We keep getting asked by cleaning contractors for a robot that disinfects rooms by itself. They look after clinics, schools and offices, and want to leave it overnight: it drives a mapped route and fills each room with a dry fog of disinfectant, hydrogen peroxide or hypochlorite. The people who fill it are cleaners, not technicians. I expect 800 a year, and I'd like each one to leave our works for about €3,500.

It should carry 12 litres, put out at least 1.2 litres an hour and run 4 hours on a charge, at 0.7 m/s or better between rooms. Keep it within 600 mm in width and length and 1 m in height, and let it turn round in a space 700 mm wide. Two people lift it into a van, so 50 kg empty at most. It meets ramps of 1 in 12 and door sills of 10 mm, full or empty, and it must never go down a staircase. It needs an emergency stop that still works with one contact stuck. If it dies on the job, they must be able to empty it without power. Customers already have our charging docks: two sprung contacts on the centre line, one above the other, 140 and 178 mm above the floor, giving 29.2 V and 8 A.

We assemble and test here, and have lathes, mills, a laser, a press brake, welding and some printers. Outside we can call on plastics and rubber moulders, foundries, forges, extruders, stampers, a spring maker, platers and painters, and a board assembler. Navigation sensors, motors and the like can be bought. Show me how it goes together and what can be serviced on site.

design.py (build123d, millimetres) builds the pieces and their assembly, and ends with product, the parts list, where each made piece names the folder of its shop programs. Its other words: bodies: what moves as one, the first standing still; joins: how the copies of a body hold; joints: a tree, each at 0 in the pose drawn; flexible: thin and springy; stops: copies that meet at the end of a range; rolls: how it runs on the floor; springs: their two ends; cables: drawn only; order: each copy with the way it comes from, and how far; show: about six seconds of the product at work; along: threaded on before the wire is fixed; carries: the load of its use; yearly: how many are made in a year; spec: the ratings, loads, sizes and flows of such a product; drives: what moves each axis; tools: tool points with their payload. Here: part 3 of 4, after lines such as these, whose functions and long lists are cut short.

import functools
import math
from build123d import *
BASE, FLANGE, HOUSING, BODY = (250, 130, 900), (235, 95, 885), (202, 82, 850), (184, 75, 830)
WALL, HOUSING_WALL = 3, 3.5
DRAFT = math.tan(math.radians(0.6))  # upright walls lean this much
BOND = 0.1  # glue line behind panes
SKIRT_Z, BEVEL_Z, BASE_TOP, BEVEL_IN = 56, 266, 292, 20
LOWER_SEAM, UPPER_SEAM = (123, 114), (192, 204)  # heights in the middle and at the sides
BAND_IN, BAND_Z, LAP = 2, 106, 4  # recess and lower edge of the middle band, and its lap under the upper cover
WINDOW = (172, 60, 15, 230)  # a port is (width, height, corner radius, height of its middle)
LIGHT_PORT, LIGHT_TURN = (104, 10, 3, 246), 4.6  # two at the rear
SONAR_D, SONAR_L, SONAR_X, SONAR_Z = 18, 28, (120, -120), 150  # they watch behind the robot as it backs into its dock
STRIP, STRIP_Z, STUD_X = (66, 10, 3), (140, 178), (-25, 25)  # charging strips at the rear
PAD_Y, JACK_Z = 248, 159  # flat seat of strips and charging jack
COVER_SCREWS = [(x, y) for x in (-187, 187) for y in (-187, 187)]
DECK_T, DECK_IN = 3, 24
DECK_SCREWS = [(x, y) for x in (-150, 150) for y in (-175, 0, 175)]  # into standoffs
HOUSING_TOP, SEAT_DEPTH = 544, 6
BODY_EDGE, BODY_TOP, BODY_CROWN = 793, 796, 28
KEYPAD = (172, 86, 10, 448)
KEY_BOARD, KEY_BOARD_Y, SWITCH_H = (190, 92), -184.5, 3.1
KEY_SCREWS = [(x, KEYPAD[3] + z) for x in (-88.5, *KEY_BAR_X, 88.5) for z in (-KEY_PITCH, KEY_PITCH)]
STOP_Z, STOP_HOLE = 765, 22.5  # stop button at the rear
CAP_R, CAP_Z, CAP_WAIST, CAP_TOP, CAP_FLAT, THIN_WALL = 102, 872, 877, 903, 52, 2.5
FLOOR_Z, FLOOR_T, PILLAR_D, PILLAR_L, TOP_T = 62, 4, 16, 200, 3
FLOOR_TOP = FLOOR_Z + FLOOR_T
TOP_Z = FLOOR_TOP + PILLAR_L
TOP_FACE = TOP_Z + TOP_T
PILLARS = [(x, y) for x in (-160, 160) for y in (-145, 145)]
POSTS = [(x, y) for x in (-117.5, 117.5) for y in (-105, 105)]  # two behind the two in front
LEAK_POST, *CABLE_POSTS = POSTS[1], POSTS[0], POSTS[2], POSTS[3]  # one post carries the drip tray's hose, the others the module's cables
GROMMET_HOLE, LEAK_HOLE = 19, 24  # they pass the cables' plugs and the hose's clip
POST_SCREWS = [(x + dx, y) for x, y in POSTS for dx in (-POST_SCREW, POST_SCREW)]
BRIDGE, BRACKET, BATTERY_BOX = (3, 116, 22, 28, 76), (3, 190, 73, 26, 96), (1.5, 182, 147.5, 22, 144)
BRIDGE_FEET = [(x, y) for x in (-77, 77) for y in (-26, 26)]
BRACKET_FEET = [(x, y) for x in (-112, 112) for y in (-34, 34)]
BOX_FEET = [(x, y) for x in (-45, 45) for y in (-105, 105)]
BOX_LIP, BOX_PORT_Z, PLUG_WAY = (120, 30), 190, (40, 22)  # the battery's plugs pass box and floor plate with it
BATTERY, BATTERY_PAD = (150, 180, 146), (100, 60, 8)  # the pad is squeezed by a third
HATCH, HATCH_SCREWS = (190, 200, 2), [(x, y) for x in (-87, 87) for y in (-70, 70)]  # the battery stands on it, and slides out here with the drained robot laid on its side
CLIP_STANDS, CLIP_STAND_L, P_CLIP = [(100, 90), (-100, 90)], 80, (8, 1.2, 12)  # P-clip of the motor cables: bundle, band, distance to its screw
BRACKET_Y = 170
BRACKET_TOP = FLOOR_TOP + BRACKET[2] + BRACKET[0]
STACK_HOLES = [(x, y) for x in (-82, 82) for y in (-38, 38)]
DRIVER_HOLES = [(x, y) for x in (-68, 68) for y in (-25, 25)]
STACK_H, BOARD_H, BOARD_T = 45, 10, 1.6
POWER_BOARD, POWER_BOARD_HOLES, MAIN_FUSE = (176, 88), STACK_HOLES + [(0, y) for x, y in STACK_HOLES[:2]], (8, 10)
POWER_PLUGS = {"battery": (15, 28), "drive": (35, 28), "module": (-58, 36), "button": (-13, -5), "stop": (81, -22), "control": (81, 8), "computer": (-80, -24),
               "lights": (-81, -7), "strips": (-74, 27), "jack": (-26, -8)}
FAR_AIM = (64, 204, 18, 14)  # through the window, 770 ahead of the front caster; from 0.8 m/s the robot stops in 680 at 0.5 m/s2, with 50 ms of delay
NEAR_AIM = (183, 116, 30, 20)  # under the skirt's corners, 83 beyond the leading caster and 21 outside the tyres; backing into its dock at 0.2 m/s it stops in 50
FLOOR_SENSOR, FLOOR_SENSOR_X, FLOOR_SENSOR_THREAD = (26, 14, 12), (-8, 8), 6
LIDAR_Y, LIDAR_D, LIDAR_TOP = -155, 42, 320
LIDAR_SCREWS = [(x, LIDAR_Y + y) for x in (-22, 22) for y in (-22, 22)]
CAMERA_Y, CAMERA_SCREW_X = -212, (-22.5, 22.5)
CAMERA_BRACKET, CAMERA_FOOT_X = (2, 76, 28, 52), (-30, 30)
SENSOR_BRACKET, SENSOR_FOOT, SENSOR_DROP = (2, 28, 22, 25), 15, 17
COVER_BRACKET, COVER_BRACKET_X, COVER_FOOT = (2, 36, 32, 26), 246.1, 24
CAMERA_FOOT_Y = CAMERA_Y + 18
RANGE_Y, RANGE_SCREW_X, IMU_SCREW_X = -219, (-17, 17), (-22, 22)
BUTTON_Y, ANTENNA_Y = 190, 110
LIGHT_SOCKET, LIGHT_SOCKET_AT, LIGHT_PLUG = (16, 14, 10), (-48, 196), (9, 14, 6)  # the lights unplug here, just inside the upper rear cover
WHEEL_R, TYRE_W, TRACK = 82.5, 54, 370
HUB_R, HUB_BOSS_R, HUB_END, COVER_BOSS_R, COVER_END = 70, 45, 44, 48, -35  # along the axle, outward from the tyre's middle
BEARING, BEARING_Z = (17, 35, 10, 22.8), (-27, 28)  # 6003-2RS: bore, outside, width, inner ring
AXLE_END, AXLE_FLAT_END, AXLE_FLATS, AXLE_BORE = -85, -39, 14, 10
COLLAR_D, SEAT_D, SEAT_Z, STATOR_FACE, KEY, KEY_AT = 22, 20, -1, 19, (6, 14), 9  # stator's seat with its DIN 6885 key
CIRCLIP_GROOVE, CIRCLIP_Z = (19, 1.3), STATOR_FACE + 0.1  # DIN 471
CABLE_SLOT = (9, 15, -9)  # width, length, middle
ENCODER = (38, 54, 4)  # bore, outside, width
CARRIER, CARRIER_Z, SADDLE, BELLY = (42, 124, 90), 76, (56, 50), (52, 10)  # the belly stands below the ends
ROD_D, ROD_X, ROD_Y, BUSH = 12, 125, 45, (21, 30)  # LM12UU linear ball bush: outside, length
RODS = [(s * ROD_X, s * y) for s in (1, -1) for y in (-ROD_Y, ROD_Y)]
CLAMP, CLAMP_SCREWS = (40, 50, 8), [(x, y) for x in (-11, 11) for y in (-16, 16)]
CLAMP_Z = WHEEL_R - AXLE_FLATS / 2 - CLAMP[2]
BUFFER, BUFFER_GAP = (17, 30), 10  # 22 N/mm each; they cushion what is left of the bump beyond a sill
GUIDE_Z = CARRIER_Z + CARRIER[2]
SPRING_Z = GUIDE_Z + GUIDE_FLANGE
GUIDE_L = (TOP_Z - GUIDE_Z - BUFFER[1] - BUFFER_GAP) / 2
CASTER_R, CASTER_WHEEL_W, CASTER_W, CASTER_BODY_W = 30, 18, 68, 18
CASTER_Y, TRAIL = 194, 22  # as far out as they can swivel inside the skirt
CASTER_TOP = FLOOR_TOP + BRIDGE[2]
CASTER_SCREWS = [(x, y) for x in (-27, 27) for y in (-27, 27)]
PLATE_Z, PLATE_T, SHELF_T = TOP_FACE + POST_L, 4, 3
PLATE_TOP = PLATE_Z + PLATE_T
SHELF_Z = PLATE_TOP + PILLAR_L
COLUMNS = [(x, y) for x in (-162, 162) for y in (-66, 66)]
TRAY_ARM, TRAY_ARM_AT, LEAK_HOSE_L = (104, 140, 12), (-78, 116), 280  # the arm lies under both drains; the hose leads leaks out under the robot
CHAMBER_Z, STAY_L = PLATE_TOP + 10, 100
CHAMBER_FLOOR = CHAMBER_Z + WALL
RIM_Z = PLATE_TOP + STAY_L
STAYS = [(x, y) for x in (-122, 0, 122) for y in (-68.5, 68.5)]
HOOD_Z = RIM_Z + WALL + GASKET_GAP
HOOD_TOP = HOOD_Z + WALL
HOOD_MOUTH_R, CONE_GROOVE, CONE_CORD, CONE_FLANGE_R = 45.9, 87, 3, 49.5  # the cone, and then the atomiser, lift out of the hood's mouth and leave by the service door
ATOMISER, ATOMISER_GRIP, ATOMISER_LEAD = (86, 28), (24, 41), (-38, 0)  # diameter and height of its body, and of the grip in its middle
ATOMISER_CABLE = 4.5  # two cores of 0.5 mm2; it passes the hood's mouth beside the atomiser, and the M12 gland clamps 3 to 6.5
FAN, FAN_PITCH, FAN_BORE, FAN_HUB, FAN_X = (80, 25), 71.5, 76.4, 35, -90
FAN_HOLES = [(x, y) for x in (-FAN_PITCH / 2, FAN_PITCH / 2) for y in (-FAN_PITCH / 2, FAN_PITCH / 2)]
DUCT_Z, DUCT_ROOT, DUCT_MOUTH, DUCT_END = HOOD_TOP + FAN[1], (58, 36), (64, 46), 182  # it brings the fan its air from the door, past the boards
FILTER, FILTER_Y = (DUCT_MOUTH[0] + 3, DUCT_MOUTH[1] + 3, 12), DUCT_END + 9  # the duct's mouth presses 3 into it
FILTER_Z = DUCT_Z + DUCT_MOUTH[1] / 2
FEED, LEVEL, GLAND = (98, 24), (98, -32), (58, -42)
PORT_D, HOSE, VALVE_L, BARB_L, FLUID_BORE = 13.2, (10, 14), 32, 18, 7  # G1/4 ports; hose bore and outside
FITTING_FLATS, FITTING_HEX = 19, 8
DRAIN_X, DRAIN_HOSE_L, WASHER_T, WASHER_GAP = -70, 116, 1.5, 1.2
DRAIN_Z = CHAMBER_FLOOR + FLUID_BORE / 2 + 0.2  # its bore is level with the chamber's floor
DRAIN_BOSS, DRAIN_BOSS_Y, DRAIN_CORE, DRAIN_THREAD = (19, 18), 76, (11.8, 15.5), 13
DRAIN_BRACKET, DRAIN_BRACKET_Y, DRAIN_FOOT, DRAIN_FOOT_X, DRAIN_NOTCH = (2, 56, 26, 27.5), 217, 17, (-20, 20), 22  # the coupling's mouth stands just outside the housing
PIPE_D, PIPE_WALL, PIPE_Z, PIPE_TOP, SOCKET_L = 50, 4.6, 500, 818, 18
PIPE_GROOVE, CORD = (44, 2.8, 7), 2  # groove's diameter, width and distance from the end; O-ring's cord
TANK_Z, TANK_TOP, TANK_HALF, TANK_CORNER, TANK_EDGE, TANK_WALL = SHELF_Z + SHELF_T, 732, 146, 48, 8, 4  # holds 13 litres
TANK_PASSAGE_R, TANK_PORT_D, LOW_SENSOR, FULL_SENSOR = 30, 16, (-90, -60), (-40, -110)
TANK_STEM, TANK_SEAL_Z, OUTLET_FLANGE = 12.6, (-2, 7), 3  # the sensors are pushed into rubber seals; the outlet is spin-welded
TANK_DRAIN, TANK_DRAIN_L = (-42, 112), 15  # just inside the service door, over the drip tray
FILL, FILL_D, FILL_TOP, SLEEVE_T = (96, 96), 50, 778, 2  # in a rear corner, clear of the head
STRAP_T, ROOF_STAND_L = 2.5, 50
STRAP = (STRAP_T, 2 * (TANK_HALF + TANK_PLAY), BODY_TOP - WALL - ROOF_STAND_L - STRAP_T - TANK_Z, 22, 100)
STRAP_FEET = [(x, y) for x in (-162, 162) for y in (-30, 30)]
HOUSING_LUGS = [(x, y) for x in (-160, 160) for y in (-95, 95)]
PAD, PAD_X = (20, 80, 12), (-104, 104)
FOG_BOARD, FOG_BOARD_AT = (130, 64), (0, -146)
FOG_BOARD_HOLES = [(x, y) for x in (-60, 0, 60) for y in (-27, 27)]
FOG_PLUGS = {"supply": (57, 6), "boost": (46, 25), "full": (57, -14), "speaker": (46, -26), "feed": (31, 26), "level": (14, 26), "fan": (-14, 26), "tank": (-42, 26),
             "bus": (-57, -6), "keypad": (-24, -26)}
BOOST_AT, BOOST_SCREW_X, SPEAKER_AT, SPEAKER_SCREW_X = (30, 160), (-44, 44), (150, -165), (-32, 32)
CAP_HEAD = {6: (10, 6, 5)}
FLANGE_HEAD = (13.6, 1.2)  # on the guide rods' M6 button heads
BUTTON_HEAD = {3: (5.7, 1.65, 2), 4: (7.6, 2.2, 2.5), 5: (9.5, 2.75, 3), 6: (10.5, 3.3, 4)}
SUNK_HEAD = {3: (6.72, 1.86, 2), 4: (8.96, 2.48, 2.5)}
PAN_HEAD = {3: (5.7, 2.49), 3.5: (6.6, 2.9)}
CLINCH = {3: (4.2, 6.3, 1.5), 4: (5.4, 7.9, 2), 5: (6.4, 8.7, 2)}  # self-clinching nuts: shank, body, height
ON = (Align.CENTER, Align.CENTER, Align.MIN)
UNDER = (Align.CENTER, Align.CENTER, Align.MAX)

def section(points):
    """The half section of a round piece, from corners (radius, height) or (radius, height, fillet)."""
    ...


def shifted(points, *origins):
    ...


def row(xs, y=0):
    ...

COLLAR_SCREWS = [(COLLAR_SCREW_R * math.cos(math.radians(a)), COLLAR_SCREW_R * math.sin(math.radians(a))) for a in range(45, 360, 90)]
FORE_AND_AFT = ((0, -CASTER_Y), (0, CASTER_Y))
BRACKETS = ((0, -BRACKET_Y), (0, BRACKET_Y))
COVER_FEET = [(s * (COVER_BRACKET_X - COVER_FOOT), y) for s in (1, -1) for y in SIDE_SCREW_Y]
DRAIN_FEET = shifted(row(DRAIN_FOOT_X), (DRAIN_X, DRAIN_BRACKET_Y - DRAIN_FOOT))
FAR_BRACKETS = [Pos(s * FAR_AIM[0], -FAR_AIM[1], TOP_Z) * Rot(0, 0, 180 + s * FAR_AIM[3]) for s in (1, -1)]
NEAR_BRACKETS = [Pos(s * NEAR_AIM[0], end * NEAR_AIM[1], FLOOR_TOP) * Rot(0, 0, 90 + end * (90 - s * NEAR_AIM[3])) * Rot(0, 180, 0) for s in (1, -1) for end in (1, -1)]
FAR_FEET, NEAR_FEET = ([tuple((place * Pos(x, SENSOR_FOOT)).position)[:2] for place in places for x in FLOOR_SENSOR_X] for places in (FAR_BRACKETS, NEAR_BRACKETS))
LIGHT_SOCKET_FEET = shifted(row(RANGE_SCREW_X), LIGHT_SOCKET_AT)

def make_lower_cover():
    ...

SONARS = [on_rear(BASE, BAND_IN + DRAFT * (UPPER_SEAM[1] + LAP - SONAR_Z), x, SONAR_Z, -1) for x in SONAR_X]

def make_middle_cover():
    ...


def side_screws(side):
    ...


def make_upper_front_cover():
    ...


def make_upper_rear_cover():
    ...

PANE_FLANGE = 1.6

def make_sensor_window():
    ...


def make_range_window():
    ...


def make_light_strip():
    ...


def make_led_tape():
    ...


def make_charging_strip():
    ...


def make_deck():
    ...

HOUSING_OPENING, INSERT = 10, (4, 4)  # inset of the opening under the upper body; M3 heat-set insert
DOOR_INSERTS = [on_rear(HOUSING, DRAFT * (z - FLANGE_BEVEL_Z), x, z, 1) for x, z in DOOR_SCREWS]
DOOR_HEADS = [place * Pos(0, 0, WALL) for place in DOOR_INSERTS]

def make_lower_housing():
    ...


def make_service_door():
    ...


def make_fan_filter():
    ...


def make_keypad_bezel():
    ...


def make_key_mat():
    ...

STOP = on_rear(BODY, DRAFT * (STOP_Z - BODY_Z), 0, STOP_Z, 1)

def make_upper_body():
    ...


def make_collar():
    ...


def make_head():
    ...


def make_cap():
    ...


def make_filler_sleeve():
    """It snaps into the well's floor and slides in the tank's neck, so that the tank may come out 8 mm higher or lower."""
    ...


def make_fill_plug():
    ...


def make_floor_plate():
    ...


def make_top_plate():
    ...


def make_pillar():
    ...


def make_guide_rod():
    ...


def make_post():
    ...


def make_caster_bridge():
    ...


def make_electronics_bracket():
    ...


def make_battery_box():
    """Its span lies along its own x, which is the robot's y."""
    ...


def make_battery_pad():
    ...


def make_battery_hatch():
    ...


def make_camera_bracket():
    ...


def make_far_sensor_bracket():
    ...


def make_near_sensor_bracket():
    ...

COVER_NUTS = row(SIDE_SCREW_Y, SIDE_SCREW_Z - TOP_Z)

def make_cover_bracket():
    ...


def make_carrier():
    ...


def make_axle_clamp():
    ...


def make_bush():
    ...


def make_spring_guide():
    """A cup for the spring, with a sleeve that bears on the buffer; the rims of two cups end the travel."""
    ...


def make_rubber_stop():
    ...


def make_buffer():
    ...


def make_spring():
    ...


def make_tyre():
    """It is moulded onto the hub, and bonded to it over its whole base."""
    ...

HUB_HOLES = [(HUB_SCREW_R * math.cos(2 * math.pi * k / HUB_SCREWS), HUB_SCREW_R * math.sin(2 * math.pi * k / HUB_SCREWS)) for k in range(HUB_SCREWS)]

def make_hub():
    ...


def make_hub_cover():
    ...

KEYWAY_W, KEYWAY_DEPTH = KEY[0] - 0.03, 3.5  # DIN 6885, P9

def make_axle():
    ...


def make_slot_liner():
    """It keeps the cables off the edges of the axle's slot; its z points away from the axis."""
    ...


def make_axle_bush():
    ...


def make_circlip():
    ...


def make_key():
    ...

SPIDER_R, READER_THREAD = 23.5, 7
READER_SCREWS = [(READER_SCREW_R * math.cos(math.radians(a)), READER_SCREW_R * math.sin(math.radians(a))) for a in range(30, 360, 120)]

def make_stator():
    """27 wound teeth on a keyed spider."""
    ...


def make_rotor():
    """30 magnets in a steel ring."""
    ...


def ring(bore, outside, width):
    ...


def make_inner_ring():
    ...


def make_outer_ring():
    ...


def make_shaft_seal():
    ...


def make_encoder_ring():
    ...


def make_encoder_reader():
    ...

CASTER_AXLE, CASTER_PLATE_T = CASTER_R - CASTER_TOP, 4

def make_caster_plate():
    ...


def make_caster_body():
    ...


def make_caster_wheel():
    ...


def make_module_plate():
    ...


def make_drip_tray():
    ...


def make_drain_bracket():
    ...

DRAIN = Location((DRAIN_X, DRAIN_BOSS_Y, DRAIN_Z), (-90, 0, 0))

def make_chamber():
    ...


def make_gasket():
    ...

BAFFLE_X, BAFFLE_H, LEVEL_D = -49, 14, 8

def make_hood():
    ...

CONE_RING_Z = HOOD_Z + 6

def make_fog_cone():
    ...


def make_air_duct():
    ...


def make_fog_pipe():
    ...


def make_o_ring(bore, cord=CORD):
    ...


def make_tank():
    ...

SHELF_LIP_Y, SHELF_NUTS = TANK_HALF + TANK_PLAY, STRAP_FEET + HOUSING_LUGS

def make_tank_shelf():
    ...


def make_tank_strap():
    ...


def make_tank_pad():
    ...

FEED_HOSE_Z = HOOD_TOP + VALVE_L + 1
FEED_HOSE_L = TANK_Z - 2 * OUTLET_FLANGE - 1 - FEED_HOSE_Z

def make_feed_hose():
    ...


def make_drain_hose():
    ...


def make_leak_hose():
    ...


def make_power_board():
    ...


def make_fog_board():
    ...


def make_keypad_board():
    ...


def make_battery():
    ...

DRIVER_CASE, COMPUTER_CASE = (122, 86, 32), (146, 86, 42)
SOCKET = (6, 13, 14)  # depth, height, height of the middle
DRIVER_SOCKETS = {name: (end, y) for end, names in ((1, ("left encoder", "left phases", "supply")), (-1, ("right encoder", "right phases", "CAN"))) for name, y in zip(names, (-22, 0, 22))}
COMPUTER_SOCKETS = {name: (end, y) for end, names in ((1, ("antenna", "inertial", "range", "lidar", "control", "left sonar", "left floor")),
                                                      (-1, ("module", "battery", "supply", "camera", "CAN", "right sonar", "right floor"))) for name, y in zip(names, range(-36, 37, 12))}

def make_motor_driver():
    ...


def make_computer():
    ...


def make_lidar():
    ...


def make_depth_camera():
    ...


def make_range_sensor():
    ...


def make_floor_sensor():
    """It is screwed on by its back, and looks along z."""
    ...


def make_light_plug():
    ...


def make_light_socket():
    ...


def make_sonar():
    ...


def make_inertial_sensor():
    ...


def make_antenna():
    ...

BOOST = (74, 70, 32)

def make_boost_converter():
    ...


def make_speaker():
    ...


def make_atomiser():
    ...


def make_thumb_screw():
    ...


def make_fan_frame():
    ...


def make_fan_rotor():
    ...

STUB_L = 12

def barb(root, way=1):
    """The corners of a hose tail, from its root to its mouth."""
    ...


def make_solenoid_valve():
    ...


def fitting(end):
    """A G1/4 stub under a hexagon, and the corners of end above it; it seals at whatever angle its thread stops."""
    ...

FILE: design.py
def make_hose_tail():
    return fitting([(8.5, 0), (8.5, FITTING_HEX), *barb(FITTING_HEX)])


def make_back_nut():
    with BuildPart() as nut:
        with BuildSketch():
            RegularPolygon(9, 6, major_radius=False)
            Circle(PORT_D / 2, mode=Mode.SUBTRACT)
        extrude(amount=-6)
    return nut.part


def make_float_valve():
    with BuildPart() as valve:
        revolve(section([(PORT_D / 2, 0), (11, 0), (11, -20), (17, -24), (17, -58, 3), (0, -58), (0, -19), (FLUID_BORE / 2, -19), (FLUID_BORE / 2, -11), (PORT_D / 2, -11)]), Axis.Z)
        with Locations(Location((0, 0, -15.5), (0, 90, 0))):
            Cylinder(3, 30, mode=Mode.SUBTRACT)  # outlets
    return valve.part


def make_level_switch():
    with BuildPart() as switch:
        revolve(section([(0, 12), (LEVEL_D / 2, 12), (LEVEL_D / 2, 0), (8, 0), (8, -4), (3.5, -4), (3.5, -30), (10, -30, 2), (10, -48, 2), (3.5, -48), (3.5, -54), (0, -54)]), Axis.Z)
    return switch.part


def make_tank_seal():
    r, bore, (low, high) = TANK_PORT_D / 2 + 0.25, TANK_STEM / 2 - 0.25, TANK_SEAL_Z
    with BuildPart() as seal:
        revolve(section([(bore, low), (12, low), (12, 0), (r, 0), (r, TANK_WALL + 0.3), (r + 0.5, TANK_WALL + 0.6), (r - 0.7, high), (bore, high)]), Axis.Z)
    return seal.part


def make_tank_outlet():
    """Its mouth is level with the tank's floor."""
    r, t = TANK_PORT_D / 2 - 0.05, OUTLET_FLANGE
    with BuildPart() as outlet:
        revolve(section([(FLUID_BORE / 2, TANK_WALL), (r - 0.5, TANK_WALL), (r, TANK_WALL - 0.5), (r, 0), (14, 0), (14, -t), (8, -t), (8, -2 * t), *barb(-2 * t, -1)]), Axis.Z)
    return outlet.part


def make_tank_boss():
    """Tapped G1/4; its mouth is level with the tank's floor."""
    r, t = TANK_PORT_D / 2 - 0.05, OUTLET_FLANGE
    with BuildPart() as boss:
        revolve(section([(FLUID_BORE / 2, TANK_WALL), (r - 0.5, TANK_WALL), (r, TANK_WALL - 0.5), (r, 0), (14, 0), (14, -t), (11, -t), (11, -TANK_DRAIN_L), (FLUID_BORE / 2, -TANK_DRAIN_L)]), Axis.Z)
        with Locations((0, 0, -TANK_DRAIN_L)):
            Hole(PORT_D / 2, DRAIN_THREAD)
    return boss.part


def make_tank_sensor():
    r, (low, high) = TANK_STEM / 2, TANK_SEAL_Z
    with BuildPart() as sensor:
        revolve(section([(0, 16), (r - 1, 11), (r + 0.4, high), (r, high), (r, low), (10, low), (10, -6), (6, -6), (6, -18), (0, -18)]), Axis.Z)
    return sensor.part


COUPLING_L = 16


def make_drain_coupling():
    with BuildPart() as coupling:
        revolve(section([(FLUID_BORE / 2, 5), (PORT_D / 2, 5), (PORT_D / 2, COUPLING_L), (8.5, COUPLING_L), (8.5, 0), (PORT_D / 2, 0), (PORT_D / 2, -STUB_L), *barb(-STUB_L, -1)]), Axis.Z)
    return coupling.part


def make_tank_coupling():
    return fitting([(8.5, 0), (8.5, COUPLING_L), (PORT_D / 2, COUPLING_L), (PORT_D / 2, 5), (FLUID_BORE / 2, 5)])


def make_sealing_washer():
    return ring(PORT_D, 20, WASHER_T)


def make_hose_clip():
    with BuildPart() as clip:
        add(ring(HOSE[1] - 0.6, HOSE[1] + 1, 7))
        with Locations((HOSE[1] / 2 + 2.1, 0)):
            Box(4, 5, 7, align=ON)
    return clip.part


def make_grommet(panel):
    """Its small lip, under z = 0, fits inside a post."""
    r = GROMMET_HOLE / 2
    with BuildPart() as grommet:
        revolve(section([(3.85, -2), (r + 1.2, -2), (r + 1.2, 0), (r, 0), (r, panel), (r + 2.5, panel), (r + 2.5, panel + 2), (3.85, panel + 2)]), Axis.Z)
    return grommet.part


def make_gland():
    seal = ATOMISER_CABLE / 2 + 0.05  # closed on the cable
    with BuildPart() as gland:
        revolve(section([(3.3, -8), (6, -8), (6, 5.5), (8.35, 5.5), (8.35, 16), (7.95, 17.1), (6, 22), (seal, 22), (seal, 18), (3.3, 18)]), Axis.Z)
        add(make_nut(12, 15, 3.5))
    return gland.part


def make_p_clip():
    bundle, t, screw = P_CLIP
    with BuildPart() as clip:
        with BuildSketch(Plane.XZ):
            Rectangle(screw + 5, 2 * t, align=(Align.MIN, Align.MIN))
            with Locations((0, bundle / 2 + t)):
                Circle(bundle / 2 + t)
                Circle(bundle / 2, mode=Mode.SUBTRACT)
        extrude(amount=5, both=True)
        with Locations((screw, 0)):
            Hole(2.2)
    return clip.part


TERMINAL_T, TERMINAL_L, TERMINAL_Z = 0.8, 16, 2


def make_ring_terminal():
    with BuildPart() as terminal:
        with BuildSketch():
            Circle(3.3)
            Rectangle(6, 3.4, align=(Align.MIN, Align.CENTER))
            Circle(1.6, mode=Mode.SUBTRACT)
        extrude(amount=TERMINAL_T)
        with Locations(Location((5.5, 0, TERMINAL_Z), (0, 90, 0))):
            add(ring(3.6, 4.9, TERMINAL_L - 5.5))
    return terminal.part


def make_stop_body():
    with BuildPart() as body:
        revolve(section([(0, 5), (9.2, 5), (9.2, 11), (14.75, 11, 1.2), (14.75, 0), (11, 0), (11, -13), (0, -13)]), Axis.Z)
    return body.part


def make_stop_head():
    with BuildPart() as head:
        revolve(section([(0, 10), (9.05, 10), (9.05, 20), (20, 20, 1.5), (20, 39, 9), (0, 39)]), Axis.Z)
    return head.part


def make_stop_contacts():
    with BuildPart() as contacts:
        with Locations((0, 0, -13)):
            Box(29.5, 29.5, 6, align=UNDER)
        with Locations((-5, 0, -19), (5, 0, -19)):
            Box(9.7, 38, 28, align=UNDER)
    return contacts.part


def make_stop_nut():
    with BuildPart() as nut:
        with BuildSketch(Plane.XY.offset(-2)):
            Circle(14.5)
            with PolarLocations(14.5, 12):
                Circle(1.45, mode=Mode.SUBTRACT)
            Circle(11, mode=Mode.SUBTRACT)
        extrude(amount=-6)
    return nut.part


def make_power_button():
    with BuildPart() as button:
        revolve(section([(0, 2.3), (7.25, 2.3), (7.25, 2), (10.2, 2), (11, 1.2), (11, 0), (9.5, 0), (9.5, -16), (8.5, -16), (8.5, -30), (0, -30)]), Axis.Z)
    return button.part


def make_jack():
    with BuildPart() as jack:
        revolve(section([(2.9, 2), (5, 2), (5, 0), (4, 0), (4, -8), (3.25, -8), (3.25, -13), (0, -13), (0, 0), (1.05, 0), (1.05, -7), (2.9, -7)]), Axis.Z)
    return jack.part


# ======== Standard fasteners

@functools.cache
def make_screw(kind, d, length):
    """ISO 4762, ISO 7380 with or without a flange, ISO 10642 or a thread-forming pan head; the origin is where the head bears."""
    r = d / 2
    tip = [(r, 0.12 * d - length), (0.39 * d, -length), (0, -length)]
    if kind == "TAPPING":
        (head, high), key = PAN_HEAD[d], 0.6 * d
        outline = [(0, high), (0.34 * head, high), (head / 2, 0.58 * high), (head / 2, 0), (r, 0), (r, 0.8 * d - length), (0.1 * d, -length), (0, -length)]
    elif kind == "ISO10642":
        head, sunk, key = SUNK_HEAD[d]
        high, outline = 0, [(0, 0), (head / 2, 0), (r, -sunk), *tip]
    elif kind == "FLANGED":
        head, high, key = BUTTON_HEAD[d]
        outline = [(0, high), (0.22 * head, high), (0.43 * head, 0.6 * high), (head / 2, FLANGE_HEAD[1]), (FLANGE_HEAD[0] / 2, FLANGE_HEAD[1]), (FLANGE_HEAD[0] / 2, 0), (r, 0), *tip]
    elif kind == "ISO7380":
        head, high, key = BUTTON_HEAD[d]
        outline = [(0, high), (0.22 * head, high), (0.43 * head, 0.5 * high), (head / 2, 0.15 * high), (head / 2, 0), (r, 0), *tip]
    else:
        head, high, key = CAP_HEAD[d]
        outline = [(0, high), (0.45 * head, high), (head / 2, 0.9 * high), (head / 2, 0), (r, 0), *tip]
    with BuildPart() as screw:
        revolve(section(outline), Axis.Z)
        with BuildSketch(Plane.XY.offset(high)):
            RegularPolygon(key / 2, 6, major_radius=False)
        extrude(amount=-0.33 * d, mode=Mode.SUBTRACT)
    return screw.part


@functools.cache
def make_nut(d, flats, height):
    with BuildPart() as nut:
        with BuildSketch():
            RegularPolygon(flats / 2, 6, major_radius=False)
            Circle(d / 2, mode=Mode.SUBTRACT)
        extrude(amount=height)
    return nut.part


STANDOFF_FLATS, STANDOFF_THREAD = {3: 5.5, 4: 7}, {3: 8, 4: 12}


@functools.cache
def make_standoff(d, length, stud=6):
    """A hexagon standoff, tapped on top, with a stud or a second tapped hole below."""
    with BuildPart() as standoff:
        with BuildSketch():
            RegularPolygon(STANDOFF_FLATS[d] / 2, 6, major_radius=False)
        extrude(amount=length)
        with Locations((0, 0, length)):
            Hole(d / 2, STANDOFF_THREAD[d])
        if stud:
            Cylinder(d / 2, stud, align=UNDER)
        else:
            Hole(d / 2, STANDOFF_THREAD[d])
    return standoff.part

@functools.cache
def make_clinch_nut(d):
    shank, body, height = CLINCH[d]
    with BuildPart() as nut:
        Cylinder(body / 2, height, align=ON)
        Cylinder(shank / 2, 0.9, align=UNDER)
        Hole(d / 2)
    return nut.part


def make_insert():
    with BuildPart() as insert:
        Cylinder(INSERT[0] / 2, INSERT[1], align=UNDER)
        Hole(1.5)
    return insert.part


def make_stud():
    with BuildPart() as stud:
        revolve(section([(0, 0), (1.5, 0), (1.5, 14.64), (1.15, 15), (0, 15)]), Axis.Z)
    return stud.part


M3_NUT = (3, 5.5, 2.4)


def make_lock_nut():
    with BuildPart() as nut:
        add(make_nut(*M3_NUT))
        revolve(section([(1.5, 2.4), (2.6, 2.4), (2.2, 4), (1.5, 4)]), Axis.Z)
    return nut.part


# ======== Places

FLIP, TO_REAR, TO_FRONT = Rot(180, 0, 0), Rot(-90, 0, 0), Rot(90, 0, 0)
SIDES = (Rot(0, 0, 0), Rot(0, 0, 180))  # left, right
WHEELS = [side * Pos(TRACK / 2, 0, WHEEL_R) * Rot(0, 90, 0) for side in SIDES]
CARRIERS = [side * Pos(ROD_X, 0, 0) for side in SIDES]
CASTERS = [Pos(x, y, CASTER_TOP) for x, y in FORE_AND_AFT]
CASTER_WHEELS = [caster * Pos(s * (CASTER_W / 2 - CASTER_WHEEL_W), TRAIL, CASTER_AXLE) * Rot(0, s * 90, 0) for caster in CASTERS for s in (1, -1)]
LIGHTS = [Pos(0, BASE[0] - BASE[2]) * Rot(0, 0, s * LIGHT_TURN) * Pos(0, BASE[2] - BASE[0]) for s in (1, -1)]
DRAIN_TAIL, COUPLING = DRAIN * Pos(0, 0, WASHER_GAP), Pos(DRAIN_X, DRAIN_BRACKET_Y, DRAIN_Z) * TO_REAR
TANK_DRAIN_SEAT = Pos(*TANK_DRAIN, TANK_Z - TANK_DRAIN_L) * FLIP
NEAR_SENSORS = [place * Rot(90 - NEAR_AIM[2], 0, 0) * Pos(0, -SENSOR_DROP) for place in NEAR_BRACKETS]  # on the outside of the leg
FAR_SENSORS = [place * Rot(-90 - FAR_AIM[2], 0, 0) * Pos(0, SENSOR_DROP, SENSOR_BRACKET[0]) for place in FAR_BRACKETS]  # on its inside
LIGHT_CONNECTOR = Pos(*LIGHT_SOCKET_AT, TOP_Z) * Rot(0, 180, 0)
COVER_BRACKETS = [side * Pos(COVER_BRACKET_X, 0, TOP_Z) * Rot(0, 0, 90) for side in SIDES]
CLIP_Z = FLOOR_TOP + CLIP_STAND_L
DECK_TOP, DECK_STANDOFF = BASE_TOP + DECK_T, BASE_TOP - TOP_FACE
STRAP_UNDER = TANK_Z + STRAP[2]
TANK_SENSORS = [Pos(*LOW_SENSOR, TANK_Z), Pos(*FULL_SENSOR, TANK_TOP) * FLIP]
LEAK_HOSE_Z = PLATE_TOP - 1 - LEAK_HOSE_L
HOSE_CLIPS = [*(Pos(*FEED, FEED_HOSE_Z + z) for z in (4, FEED_HOSE_L - 11)), *(DRAIN_TAIL * Pos(0, 0, FITTING_HEX + z) for z in (5, DRAIN_HOSE_L - 10)), Pos(*LEAK_POST, PLATE_TOP - 14)]


def at(points, z, turn=Rot(0, 0, 0)):
    return [Pos(x, y, z) * turn for x, y in points]


def band_inside(x, z):
    """Where a nut bears on the inside of the middle cover's rear wall."""
    inset = BAND_IN + WALL + DRAFT * (UPPER_SEAM[1] + LAP - z + 5)
    return Pos(x, BASE[0] - BASE[2] + math.sqrt((BASE[2] - inset) ** 2 - (abs(x) + 3) ** 2), z) * TO_FRONT


TERMINALS = [band_inside(STUD_X[0], z) * Pos(0, 0, M3_NUT[2]) * Rot(0, 0, 180) for z in STRIP_Z]

if __name__ == "__main__":
    pillar, rod, post, carrier, clamp, bush = make_pillar(), make_guide_rod(), make_post(), make_carrier(), make_axle_clamp(), make_bush()
    guide, stop, spring, bridge, bracket = make_spring_guide(), make_rubber_stop(), make_spring(), make_caster_bridge(), make_electronics_bracket()
    tyre, hub, hub_cover, axle, key, stator, rotor = make_tyre(), make_hub(), make_hub_cover(), make_axle(), make_key(), make_stator(), make_rotor()
    inner_ring, outer_ring, seal, encoder_ring, reader = make_inner_ring(), make_outer_ring(), make_shaft_seal(), make_encoder_ring(), make_encoder_reader()
    caster_plate, caster_body, caster_wheel = make_caster_plate(), make_caster_body(), make_caster_wheel()
    light, tape, strip, clip, o_ring = make_light_strip(), make_led_tape(), make_charging_strip(), make_hose_clip(), make_o_ring(PIPE_GROOVE[0])
    pad, tank_seal, tank_sensor, cover_bracket, p_clip = make_tank_pad(), make_tank_seal(), make_tank_sensor(), make_cover_bracket(), make_p_clip()
    circlip, liner, axle_bush, stud, terminal, lock_nut = make_circlip(), make_slot_liner(), make_axle_bush(), make_stud(), make_ring_terminal(), make_lock_nut()
    base_grommet, module_grommet, buffer, floor_sensor, sonar, insert = make_grommet(TOP_T), make_grommet(PLATE_T), make_buffer(), make_floor_sensor(), make_sonar(), make_insert()
    near_bracket, far_bracket, washer = make_near_sensor_bracket(), make_far_sensor_bracket(), make_sealing_washer()
    m6, m5, m3 = make_screw("ISO7380", 6, 16), make_screw("ISO7380", 5, 10), make_screw("ISO7380", 3, 6)
    assembly = Compound(children=[
        Pos(0, 0, FLOOR_Z) * make_floor_plate(),  # Floor plate-1
        Pos(0, 0, TOP_Z) * make_top_plate(),  # Top plate-1
        *[place * pillar for place in at(PILLARS, FLOOR_TOP) + at(COLUMNS, PLATE_TOP)],  # Pillar
        *[place * rod for place in at(RODS, FLOOR_TOP)],  # Guide rod
        *[place * post for place in at(POSTS, TOP_FACE)],  # Post
        *[place * m6 for place in at(PILLARS, FLOOR_Z, FLIP) + at(PILLARS, TOP_FACE) + at(COLUMNS, PLATE_Z, FLIP) + at(COLUMNS, TANK_Z)],  # Frame screw
        *[place * make_screw("FLANGED", 6, 12) for place in at(RODS, FLOOR_Z, FLIP) + at(RODS, TOP_FACE)],  # Rod screw
        *[place * m6 for place in at(POST_SCREWS, TOP_Z, FLIP) + at(POST_SCREWS, PLATE_TOP)],  # Post screw
        *[place * bridge for place in at(FORE_AND_AFT, FLOOR_TOP)],  # Caster bridge
        *[place * caster_plate for place in CASTERS],  # Caster plate
        *[place * caster_body for place in CASTERS],  # Caster body
        *[place * caster_wheel for place in CASTER_WHEELS],  # Caster wheel
        *[place * m5 for place in at(shifted(CASTER_SCREWS, *FORE_AND_AFT), CASTER_TOP - CASTER_PLATE_T, FLIP)],  # Caster screw
        *[place * m5 for place in at(shifted(BRIDGE_FEET, *FORE_AND_AFT), FLOOR_Z, FLIP)],  # Bridge screw
        *[place * make_clinch_nut(5) for end in FORE_AND_AFT for place in at(shifted(CASTER_SCREWS, end), CASTER_TOP + BRIDGE[0]) + at(shifted(BRIDGE_FEET, end), FLOOR_TOP + BRIDGE[0])],  # Bridge nut
        *[place * Pos(0, 0, CARRIER_Z) * carrier for place in CARRIERS],  # Carrier
        *[place * Pos(0, 0, CLAMP_Z) * clamp for place in CARRIERS],  # Axle clamp
        *[side * place * make_screw("ISO4762", 6, 20) for side in CARRIERS for place in at(CLAMP_SCREWS, CLAMP_Z, FLIP)],  # Clamp screw
        *[place * bush for place in at(RODS, CARRIER_Z + BELLY[1]) + at(RODS, GUIDE_Z - BUSH[1])],  # Bush
        *[place * guide for place in at(RODS, GUIDE_Z) + at(RODS, TOP_Z, FLIP)],  # Spring guide
        *[place * stop for place in at(RODS, FLOOR_TOP)],  # Rubber stop
        *[place * buffer for place in at(RODS, TOP_Z - GUIDE_L - BUFFER[1])],  # Buffer
        *[place * spring for place in at(RODS, SPRING_Z)],  # Spring
        *[wheel * tyre for wheel in WHEELS],  # Tyre
        *[wheel * hub for wheel in WHEELS],  # Hub
        *[wheel * hub_cover for wheel in WHEELS],  # Hub cover
        *[wheel * place * make_screw("ISO10642", 4, 12) for wheel in WHEELS for place in at(HUB_HOLES, -TYRE_W / 2, FLIP)],  # Hub screw
        *[wheel * axle for wheel in WHEELS],  # Axle
        *[wheel * Pos(KEYWAY_DEPTH - SEAT_D / 2, 0, KEY_AT) * Rot(0, -90, 0) * key for wheel in WHEELS],  # Key
        *[wheel * Pos(0, 0, CIRCLIP_Z) * circlip for wheel in WHEELS],  # Circlip
        *[wheel * Pos(0, 0, CABLE_SLOT[2]) * Rot(0, -90, 0) * liner for wheel in WHEELS],  # Slot liner
        *[wheel * Pos(0, 0, AXLE_END) * axle_bush for wheel in WHEELS],  # Axle bush
        *[wheel * stator for wheel in WHEELS],  # Motor stator
        *[wheel * rotor for wheel in WHEELS],  # Motor rotor
        *[wheel * Pos(0, 0, z) * inner_ring for wheel in WHEELS for z in BEARING_Z],  # Bearing inner ring
        *[wheel * Pos(0, 0, z) * outer_ring for wheel in WHEELS for z in BEARING_Z],  # Bearing outer ring
        *[wheel * Pos(0, 0, COVER_END) * seal for wheel in WHEELS],  # Shaft seal
        *[wheel * Pos(0, 0, BEARING_Z[1] - ENCODER[2]) * encoder_ring for wheel in WHEELS],  # Encoder ring
        *[wheel * Pos(0, 0, STATOR_FACE) * reader for wheel in WHEELS],  # Encoder reader
        *[wheel * place * m3 for wheel in WHEELS for place in at(READER_SCREWS, STATOR_FACE + BOARD_T)],  # Reader screw
        *[place * make_standoff(4, CLIP_STAND_L) for place in at(CLIP_STANDS, FLOOR_TOP)],  # Clip standoff
        *[Pos(x, y, CLIP_Z) * side * Pos(-P_CLIP[2], 0) * p_clip for (x, y), side in zip(CLIP_STANDS, SIDES)],  # P-clip
        *[place * make_screw("ISO7380", 4, 8) for place in at(CLIP_STANDS, CLIP_Z + 2 * P_CLIP[1])],  # Clip screw
        Pos(0, 0, FLOOR_Z) * make_battery(),  # Battery-1
        Pos(0, 0, FLOOR_Z - HATCH[2]) * make_battery_hatch(),  # Battery hatch-1
        *[place * make_screw("ISO7380", 4, 6) for place in at(HATCH_SCREWS, FLOOR_Z - HATCH[2], FLIP)],  # Hatch screw
        Pos(0, 0, FLOOR_TOP + BATTERY_BOX[2]) * make_battery_pad(),  # Battery pad-1
        Pos(0, 0, FLOOR_TOP) * Rot(0, 0, 90) * make_battery_box(),  # Battery box-1
        *[place * bracket for place in at(BRACKETS, FLOOR_TOP)],  # Electronics bracket
        *[place * make_screw("ISO7380", 4, 8) for place in at(shifted(BRACKET_FEET, *BRACKETS), FLOOR_TOP + BRACKET[0])],  # Bracket screw
        *[place * make_screw("ISO7380", 4, 6) for place in at(BOX_FEET, FLOOR_TOP + BATTERY_BOX[0])],  # Box screw
        Pos(0, -BRACKET_Y, BRACKET_TOP + BOARD_H) * make_power_board(),  # Power board-1
        Pos(0, BRACKET_Y, BRACKET_TOP) * make_motor_driver(),  # Motor driver-1
        Pos(0, BRACKET_Y, BRACKET_TOP + STACK_H) * make_computer(),  # Computer-1
        *[place * make_standoff(3, BOARD_H) for place in at(shifted(POWER_BOARD_HOLES, BRACKETS[0]), BRACKET_TOP) + at(shifted(FOG_BOARD_HOLES, FOG_BOARD_AT), PLATE_TOP)],  # Board standoff
        *[place * make_standoff(3, STACK_H) for place in at(shifted(STACK_HOLES, BRACKETS[1]), BRACKET_TOP)],  # Stack standoff
        *[place * m3 for place in at(shifted(POWER_BOARD_HOLES, BRACKETS[0]), BRACKET_TOP + BOARD_H + BOARD_T) + at(shifted(FOG_BOARD_HOLES, FOG_BOARD_AT), PLATE_TOP + BOARD_H + BOARD_T)],  # Board screw
        *[place * m3 for place in at(shifted(DRIVER_HOLES, BRACKETS[1]), BRACKET_TOP + 2) + at(shifted(STACK_HOLES, BRACKETS[1]), BRACKET_TOP + STACK_H + 2)],  # Stack screw
        Pos(0, LIDAR_Y, TOP_FACE) * make_lidar(),  # Lidar-1
        *[place * make_screw("ISO7380", 3, 8) for place in at(LIDAR_SCREWS, TOP_Z, FLIP)],  # Lidar screw
        Pos(0, CAMERA_Y, TOP_Z) * make_camera_bracket(),  # Camera bracket-1
        Pos(0, CAMERA_Y, WINDOW[3]) * make_depth_camera(),  # Depth camera-1
        *[place * m3 for place in at(row(CAMERA_SCREW_X, CAMERA_Y + CAMERA_BRACKET[0]), WINDOW[3], TO_REAR) + at(row(CAMERA_FOOT_X, CAMERA_FOOT_Y), TOP_Z - CAMERA_BRACKET[0], FLIP)],  # Camera screw
        Pos(0, RANGE_Y, TOP_FACE) * make_range_sensor(),  # Range sensor-1
        Pos(0, 0, TOP_FACE) * make_inertial_sensor(),  # Inertial sensor-1
        *[place * near_bracket for place in NEAR_BRACKETS],  # Near sensor bracket
        *[place * far_bracket for place in FAR_BRACKETS],  # Far sensor bracket
        *[place * floor_sensor for place in NEAR_SENSORS + FAR_SENSORS],  # Floor sensor
        *[sensor * place * m3 for sensor in NEAR_SENSORS + FAR_SENSORS for place in at(row(FLOOR_SENSOR_X), -SENSOR_BRACKET[0], FLIP)],  # Floor sensor screw
        *[place * m3 for place in at(row(RANGE_SCREW_X, RANGE_Y) + row(IMU_SCREW_X), TOP_FACE + 2) + at(NEAR_FEET, FLOOR_TOP + SENSOR_BRACKET[0]) + at(FAR_FEET, TOP_Z - SENSOR_BRACKET[0], FLIP)],  # Sensor screw
        LIGHT_CONNECTOR * make_light_socket(),  # Light socket-1
        LIGHT_CONNECTOR * make_light_plug(),  # Light plug-1
        *[place * m3 for place in at(LIGHT_SOCKET_FEET, TOP_Z - 2, FLIP)],  # Socket screw
        Pos(0, ANTENNA_Y, TOP_FACE) * make_antenna(),  # Antenna-1
        Pos(0, 0, 0) * make_lower_cover(),  # Lower cover-1
        Pos(0, 0, 0) * make_middle_cover(),  # Middle cover-1
        Pos(0, 0, 0) * make_upper_front_cover(),  # Upper front cover-1
        Pos(0, 0, 0) * make_upper_rear_cover(),  # Upper rear cover-1
        *[place * cover_bracket for place in COVER_BRACKETS],  # Cover bracket
        *[place * Pos(x, COVER_BRACKET[0], z) * TO_REAR * make_clinch_nut(3) for place in COVER_BRACKETS for x, z in COVER_NUTS],  # Cover nut
        *[place * m3 for place in at(COVER_FEET, TOP_Z - COVER_BRACKET[0], FLIP)],  # Cover bracket screw
        *[place * make_screw("ISO10642", 3, 8) for place in side_screws(-1) + side_screws(1)],  # Side screw
        *[place * make_standoff(4, BAND_Z - FLOOR_TOP, 0) for place in at(COVER_SCREWS, FLOOR_TOP)],  # Cover standoff
        *[place * make_screw("ISO7380", 4, 16) for place in at(COVER_SCREWS, SKIRT_Z + WALL, FLIP)],  # Lower cover screw
        *[place * make_screw("ISO7380", 4, 10) for place in at(COVER_SCREWS, BAND_Z + WALL)],  # Middle cover screw
        Pos(0, 0, 0) * make_sensor_window(),  # Sensor window-1
        Pos(0, 0, 0) * make_range_window(),  # Range window-1
        *[place * light for place in LIGHTS],  # Light strip
        *[place * tape for place in LIGHTS],  # LED tape
        *[Pos(0, PAD_Y + STRIP[2], z) * TO_REAR * strip for z in STRIP_Z],  # Charging strip
        *[Pos(x, PAD_Y + STRIP[2], z) * TO_FRONT * stud for z in STRIP_Z for x in STUD_X],  # Strip stud
        *[band_inside(x, z) * make_nut(*M3_NUT) for z in STRIP_Z for x in STUD_X],  # Strip nut
        *[place * terminal for place in TERMINALS],  # Ring terminal
        *[band_inside(x, z) * Pos(0, 0, M3_NUT[2] + TERMINAL_T * (x == STUD_X[0])) * lock_nut for z in STRIP_Z for x in STUD_X],  # Lock nut
        Pos(0, PAD_Y, JACK_Z) * TO_REAR * make_jack(),  # Charging jack-1
        band_inside(0, JACK_Z) * make_nut(8, 11, 2),  # Jack nut-1
        *[place * sonar for place in SONARS],  # Sonar
        *[place * Pos(0, 0, -WALL - 0.12) * FLIP * make_nut(SONAR_D, 24, 4) for place in SONARS],  # Sonar nut
        Pos(0, 0, DECK_TOP) * make_deck(),  # Deck-1
        *[place * make_standoff(3, DECK_STANDOFF) for place in at(DECK_SCREWS, TOP_FACE)],  # Deck standoff
        *[place * make_screw("ISO10642", 3, 8) for place in at(DECK_SCREWS, DECK_TOP)],  # Deck screw
        Pos(0, BUTTON_Y, DECK_TOP) * make_power_button(),  # Power button-1
        Pos(0, BUTTON_Y, BASE_TOP) * FLIP * make_nut(19, 22, 3),  # Button nut-1
        Pos(0, 0, PLATE_Z) * make_module_plate(),  # Module plate-1
        Pos(0, 0, PLATE_TOP) * make_drip_tray(),  # Drip tray-1
        Pos(*LEAK_POST, LEAK_HOSE_Z) * make_leak_hose(),  # Leak hose-1
        *[place * make_standoff(4, STAY_L, 0) for place in at(STAYS, PLATE_TOP)],  # Chamber standoff
        *[place * make_screw("ISO7380", 4, 10) for place in at(STAYS, PLATE_Z, FLIP)],  # Standoff screw
        Pos(0, 0, 0) * make_chamber(),  # Chamber-1
        Pos(0, 0, CHAMBER_FLOOR) * make_atomiser(),  # Atomiser-1
        Pos(0, 0, CHAMBER_FLOOR + ATOMISER_GRIP[1]) * make_thumb_screw(),  # Atomiser screw-1
        Pos(0, 0, RIM_Z + WALL) * make_gasket(),  # Gasket-1
        Pos(0, 0, 0) * make_hood(),  # Hood-1
        *[place * make_screw("ISO7380", 4, 16) for place in at(STAYS, HOOD_TOP)],  # Hood screw
        Pos(0, 0, 0) * make_fog_cone(),  # Fog cone-1
        Pos(0, 0, CONE_RING_Z) * make_o_ring(CONE_GROOVE, CONE_CORD),  # Cone ring-1
        Pos(FAN_X, 0, HOOD_TOP) * make_fan_frame(),  # Fan frame-1
        Pos(FAN_X, 0, HOOD_TOP) * make_fan_rotor(),  # Fan rotor-1
        Pos(FAN_X, 0, 0) * make_air_duct(),  # Air duct-1
        *[place * make_screw("TAPPING", 3.5, 35) for place in at(shifted(FAN_HOLES, (FAN_X, 0)), DUCT_Z + WALL)],  # Fan screw
        Pos(*FEED, HOOD_TOP) * Rot(0, 0, 90) * make_solenoid_valve(),  # Solenoid valve-1
        DRAIN_TAIL * make_hose_tail(),  # Hose tail-1
        *[place * washer for place in (DRAIN, TANK_DRAIN_SEAT)],  # Sealing washer
        Pos(*FEED, HOOD_Z) * make_float_valve(),  # Float valve-1
        Pos(DRAIN_X, DRAIN_BRACKET_Y, PLATE_TOP) * FLIP * make_drain_bracket(),  # Drain bracket-1
        *[place * m3 for place in at(DRAIN_FEET, PLATE_TOP + DRAIN_BRACKET[0])],  # Drain screw
        COUPLING * make_drain_coupling(),  # Drain coupling-1
        COUPLING * Pos(0, 0, -DRAIN_BRACKET[0]) * make_back_nut(),  # Back nut-1
        Pos(*LEVEL, HOOD_Z) * make_level_switch(),  # Level switch-1
        Pos(*LEVEL, HOOD_TOP) * make_nut(LEVEL_D, 13, 4),  # Level switch nut-1
        Pos(*GLAND, HOOD_TOP) * make_gland(),  # Cable gland-1
        Pos(*GLAND, HOOD_Z) * FLIP * make_nut(12, 18, 5),  # Gland nut-1
        *[place * base_grommet for place in at(CABLE_POSTS, TOP_FACE, FLIP)],  # Base grommet
        *[place * module_grommet for place in at(CABLE_POSTS, PLATE_Z)],  # Module grommet
        Pos(*FEED, FEED_HOSE_Z) * make_feed_hose(),  # Feed hose-1
        DRAIN_TAIL * Pos(0, 0, FITTING_HEX + 1) * make_drain_hose(),  # Drain hose-1
        *[place * clip for place in HOSE_CLIPS],  # Hose clip
        Pos(0, 0, PIPE_Z) * make_fog_pipe(),  # Fog pipe-1
        *[Pos(0, 0, z) * o_ring for z in (PIPE_Z + PIPE_GROOVE[2], PIPE_TOP - PIPE_GROOVE[2])],  # O-ring
        Pos(*FOG_BOARD_AT, PLATE_TOP + BOARD_H) * make_fog_board(),  # Fog board-1
        Pos(*BOOST_AT, PLATE_TOP) * make_boost_converter(),  # Boost converter-1
        Pos(*SPEAKER_AT, PLATE_TOP) * make_speaker(),  # Speaker-1
        *[place * m3 for place in at(shifted(row(BOOST_SCREW_X), BOOST_AT) + shifted(row(SPEAKER_SCREW_X), SPEAKER_AT), PLATE_TOP + 2)],  # Unit screw
        Pos(0, 0, SHELF_Z) * make_tank_shelf(),  # Tank shelf-1
        Pos(0, 0, 0) * make_tank(),  # Tank-1
        *[place * tank_seal for place in TANK_SENSORS],  # Tank seal
        Pos(*FEED, TANK_Z) * make_tank_outlet(),  # Tank outlet-1
        Pos(*TANK_DRAIN, TANK_Z) * make_tank_boss(),  # Tank boss-1
        TANK_DRAIN_SEAT * Pos(0, 0, WASHER_GAP) * make_tank_coupling(),  # Tank coupling-1
        *[place * tank_sensor for place in TANK_SENSORS],  # Tank sensor
        Pos(0, 0, TANK_Z) * make_tank_strap(),  # Tank strap-1
        *[place * pad for place in at(row(PAD_X), STRAP_UNDER)],  # Tank pad
        *[place * make_clinch_nut(4) for place in at(COLLAR_SCREWS, STRAP_UNDER, FLIP) + at(SHELF_NUTS, SHELF_Z, FLIP)],  # Clinch nut
        *[place * make_screw("ISO7380", 4, 10) for place in at(STRAP_FEET, TANK_Z + STRAP_T)],  # Strap screw
        *[place * make_standoff(4, ROOF_STAND_L) for place in at(COLLAR_SCREWS, STRAP_UNDER + STRAP_T)],  # Roof standoff
        Pos(0, 0, 0) * make_lower_housing(),  # Lower housing-1
        *[place * make_screw("ISO7380", 4, 10) for place in at(HOUSING_LUGS, HOUSING_TOP)],  # Housing screw
        *[place * insert for place in DOOR_INSERTS],  # Door insert
        Pos(0, 0, 0) * make_service_door(),  # Service door-1
        Pos(FAN_X, FILTER_Y, FILTER_Z) * TO_REAR * make_fan_filter(),  # Fan filter-1
        *[place * make_screw("ISO10642", 3, 8) for place in DOOR_HEADS],  # Door screw
        Pos(0, 0, 0) * make_keypad_bezel(),  # Keypad bezel-1
        Pos(0, 0, 0) * make_key_mat(),  # Key mat-1
        Pos(0, KEY_BOARD_Y + BOARD_T, KEYPAD[3]) * TO_FRONT * make_keypad_board(),  # Keypad board-1
        *[Pos(x, KEY_BOARD_Y + BOARD_T, z) * TO_REAR * make_screw("TAPPING", 3, 8) for x, z in KEY_SCREWS],  # Keypad screw
        STOP * make_stop_body(),  # Stop button body-1
        STOP * make_stop_head(),  # Stop button head-1
        STOP * Pos(0, 0, 2 - WALL - 0.12) * make_stop_nut(),  # Stop button nut-1
        STOP * make_stop_contacts(),  # Stop button contacts-1
        Pos(0, 0, 0) * make_upper_body(),  # Upper body-1
        Pos(0, 0, 0) * make_collar(),  # Collar-1
        *[place * make_screw("ISO7380", 4, 10) for place in at(COLLAR_SCREWS, BODY_TOP + THIN_WALL)],  # Collar screw
        Pos(0, 0, 0) * make_head(),  # Head-1
        Pos(0, 0, 0) * make_cap(),  # Cap-1
        Pos(*FILL) * make_filler_sleeve(),  # Filler sleeve-1
        Pos(*FILL) * make_fill_plug(),  # Fill plug-1
    ])


# ======== Cables

def bends(d, corners, radius=3.4):
    """Points and directions along straight runs between corners, with bends of so many diameters' radius."""
    corners = [Vector(corner) for corner in corners]
    way = [(corners[0], (corners[1] - corners[0]).normalized())]
    for before, corner, after in zip(corners, corners[1:], corners[2:]):
        into, out = (corner - before).normalized(), (after - corner).normalized()
        turn, axis = into.get_angle(out), Axis((0, 0, 0), into.cross(out))
        inward = axis.direction.cross(into) * radius * d
        centre, steps = corner - into * radius * d * math.tan(math.radians(turn / 2)) + inward, math.ceil(turn / 31)
        way += [(centre - inward.rotate(axis, turn * k / steps), into.rotate(axis, turn * k / steps)) for k in range(steps + 1)]
    return way + [(corners[-1], (corners[-1] - corners[-2]).normalized())]


def on(body, way):
    return [[body, [round(v, 2) for v in point], [round(v, 3) for v in heading]] for point, heading in way]


def cable(d, *corners, colour="black"):
    return {"d": d, "finish": f"{colour} rubber", "through": on("frame", bends(d, corners))}

def power_plug(name, z, dx=0):
    """From a plug of the power board up to the height z."""
    x, y = POWER_PLUGS[name]
    return [(x + dx, y - BRACKET_Y, height) for height in (BRACKET_TOP + BOARD_H + BOARD_T, z)]


def fog_plug(name, z):
    (x, y), = shifted([FOG_PLUGS[name]], FOG_BOARD_AT)
    return [(x, y, height) for height in (PLATE_TOP + BOARD_H + BOARD_T, z)]


DRIVER_Z, COMPUTER_Z = BRACKET_TOP + SOCKET[2], BRACKET_TOP + STACK_H + SOCKET[2]
RISER_X, LANES = 125, (236, 244, 250, 256)  # leads run straight for the length of their plugs, and rise to lanes under the top plate


def computer(name, reach=RISER_X, dz=0):
    """Straight out of a socket of the computer."""
    end, y = COMPUTER_SOCKETS[name]
    return [(end * x, BRACKET_Y + y, COMPUTER_Z + dz) for x in (COMPUTER_CASE[0] / 2 - SOCKET[0], reach)]


def lane(name, x, z, dz=0, reach=RISER_X):
    """From a socket of the computer up to the height z, and across to x."""
    socket, (riser, y, _) = run = computer(name, reach, dz)
    return [*run, (riser, y, z), (x, y, z)]


def driver(name, reach, dy=0, dz=0):
    """Straight into a socket of the motor driver."""
    end, y = DRIVER_SOCKETS[name]
    return [(end * x, BRACKET_Y + y + dy, DRIVER_Z + dz) for x in (reach, DRIVER_CASE[0] / 2 - SOCKET[0])]


def wheel_cables(side, s):
    """Three phase leads and the encoder's lead leave through the axle, loop over to their P-clip with slack for the suspension, and go on to the driver."""
    slot, cables = TRACK / 2 + CABLE_SLOT[2], []
    clip_x, clip_y, clip_z = CLIP_STANDS[0][0] - P_CLIP[2], CLIP_STANDS[0][1], CLIP_Z + P_CLIP[0] / 2 + P_CLIP[1]
    for a, b, d, socket in ((-1.5, -1.5, 2.9, "phases"), (-1.5, 1.5, 2.9, "phases"), (1.5, 1.5, 2.9, "phases"), (1.5, -1.5, 2.4, "encoder")):
        rise = slot + 2.5 - b
        start = [(rise, a, WHEEL_R + 30)] if socket == "phases" else [(x, a, WHEEL_R + SPIDER_R) for x in (TRACK / 2 + STATOR_FACE, rise)]
        moving = [(s * x, y, z) for x, y, z in (*start, (rise, a, WHEEL_R + b), (90.5 + b, a, WHEEL_R + b), (90.5 + b, a, 104))]
        fixed = [(s * (x + b), y - b / 2, z - a) for x, y, z in ((clip_x, clip_y - 10, clip_z), (clip_x, clip_y + 12, clip_z), (108, clip_y + 34, DRIVER_Z))] + driver(f"{side} {socket}", 108 + b, b, -a)
        cables.append({"d": d, "finish": "black rubber", "through": on(f"{side} carrier", bends(d, moving, 3.1)) + on("frame", bends(d, fixed, 3.1))})
    return cables


def sensor_cables(side, s, sonar, rear, front, far):
    """The leads of a side's sonar, and of its three floor sensors, which share a plug."""
    width, height, depth = FLOOR_SENSOR
    end, socket, x, high = (sonar * Pos(0, 0, -SONAR_L - 1.5)).position, f"{side} floor", s * 100, LANES[3] + 5
    rear, front = ((place * Pos(0, -height / 2, depth / 2)).position for place in (rear, front))
    flank, beside = ((far * Pos(-s * out, 0, depth / 2)).position for out in (width / 2, width / 2 + 24))
    return [cable(3, *computer(f"{side} sonar", 112), (end.X, end.Y, SONAR_Z + 28), tuple(end), colour="grey"),
            cable(2.5, *computer(socket, 165, -3), (rear.X, rear.Y, COMPUTER_Z - 3), tuple(rear), colour="grey"),
            cable(2.5, *lane(socket, x, LANES[2], 3), (x, front.Y, LANES[2]), (front.X, front.Y, LANES[2]), tuple(front), colour="grey"),
            cable(2.5, *lane(socket, x, high, reach=RISER_X + 4), (x, -150, high), tuple(beside), tuple(flank), colour="grey")]


def through_post(n, low, high):
    return [(*CABLE_POSTS[n], low), (*CABLE_POSTS[n], high)]


def battery_loop(x, across, low, high):
    """From the battery's socket through a slack loop, which lets the pack come out before it is unplugged."""
    return [(x, 8 - BATTERY[1] / 2, BOX_PORT_Z), *[(u, -108, z) for u, z in ((x, BOX_PORT_Z), (x, low), (across, low), (across, high))]]


SENSOR_Z = TOP_FACE + 9
TAPE_Y, TAPE_END = BASE[0] - WALL - 2 * BOND - PANE_FLANGE - 2.5, 42
TAPE_FEED = tuple((LIGHTS[1] * Pos(0, TAPE_Y, LIGHT_PORT[3])).position)
TAPE_LINK = [tuple((place * Pos(s * TAPE_END, TAPE_Y - 1, LIGHT_PORT[3])).position) for place, s in zip(LIGHTS, (1, -1))]
PLUG_TAIL, SOCKET_TAIL = (tuple((LIGHT_CONNECTOR * Pos(0, y, LIGHT_SOCKET[2] / 2)).position) for y in (LIGHT_PLUG[1], -LIGHT_SOCKET[1] / 2))
LIGHT_LOOP = [(x, 224, z) for x, z in ((TAPE_FEED[0], LIGHT_PORT[3]), (115, LIGHT_PORT[3]), (115, 212), (-115, 212), (-115, PLUG_TAIL[2]), PLUG_TAIL[::2])]  # it lets the cover come right off before it is unplugged
BOOST_SIDE, BOOST_Z = BOOST_AT[0] + BOOST[0] / 2, PLATE_TOP + BOOST[2] / 2
STOP_TERMINAL = tuple((STOP * Pos(5, 0, -47)).position)
ATOMISER_LOOP = [(x, y, CHAMBER_FLOOR + z) for x, y, z in ((GLAND[0], -50, 6), (-120, -50, 6), (-120, 0, 6), (-120, 0, 54), (*ATOMISER_LEAD, 54), (*ATOMISER_LEAD, ATOMISER[1]))]  # it lets the atomiser come out through the door
STOP_LOOP = [(x, TANK_HALF + 14, z) for x, z in ((-35, STOP_Z), (-35, 590), (15, 590), (15, 720), (65, 720), (65, 518))]  # it lets the upper body rise for unplugging
CABLES = [
    *[cable(5, *battery_loop(4 + 3.6 * s, 54 - 3.6 * s, 92 + 3.6 * s, 203 - 5 * s), *power_plug("battery", 203 - 5 * s, 3.6 * s)[::-1], colour=colour) for s, colour in ((-1, "red"), (1, "black"))],
    cable(3, *battery_loop(-10, -40, 92, LANES[1]), *lane("battery", -40, LANES[1])[::-1], colour="grey"),
    *[cable(5, *power_plug("drive", 222, d), (POWER_PLUGS["drive"][0] + d, 112 - d, 222), (138 + d, 112 - d, 222), (*driver("supply", 138 + d, d)[0][:2], 222), *driver("supply", 138 + d, d), colour=colour)
      for d, colour in ((3.6, "red"), (-3.6, "black"))],
    *wheel_cables("left", 1), *wheel_cables("right", -1),
    *sensor_cables("left", 1, SONARS[0], *NEAR_SENSORS[:2], FAR_SENSORS[0]), *sensor_cables("right", -1, SONARS[1], *NEAR_SENSORS[2:], FAR_SENSORS[1]),
    cable(4, *lane("supply", POWER_PLUGS["computer"][0], LANES[3]), *power_plug("computer", LANES[3])[::-1]),
    cable(5, *lane("control", POWER_PLUGS["control"][0], LANES[3]), *power_plug("control", LANES[3])[::-1], colour="grey"),
    cable(3.5, *computer("CAN", 118), *driver("CAN", 118), colour="grey"),
    cable(4, *lane("camera", 0, LANES[1]), (0, -140, LANES[1]), (0, -170, WINDOW[3]), (0, CAMERA_Y, WINDOW[3])),
    cable(3.5, *lane("lidar", 16, LANES[1]), (16, -90, LANES[1]), (16, -90, SENSOR_Z), (16, LIDAR_Y + 28, SENSOR_Z), colour="grey"),
    cable(3, *lane("range", 39, LANES[1]), (39, -90, LANES[1]), (39, -90, SENSOR_Z), (39, RANGE_Y, SENSOR_Z), (12, RANGE_Y, SENSOR_Z), colour="grey"),
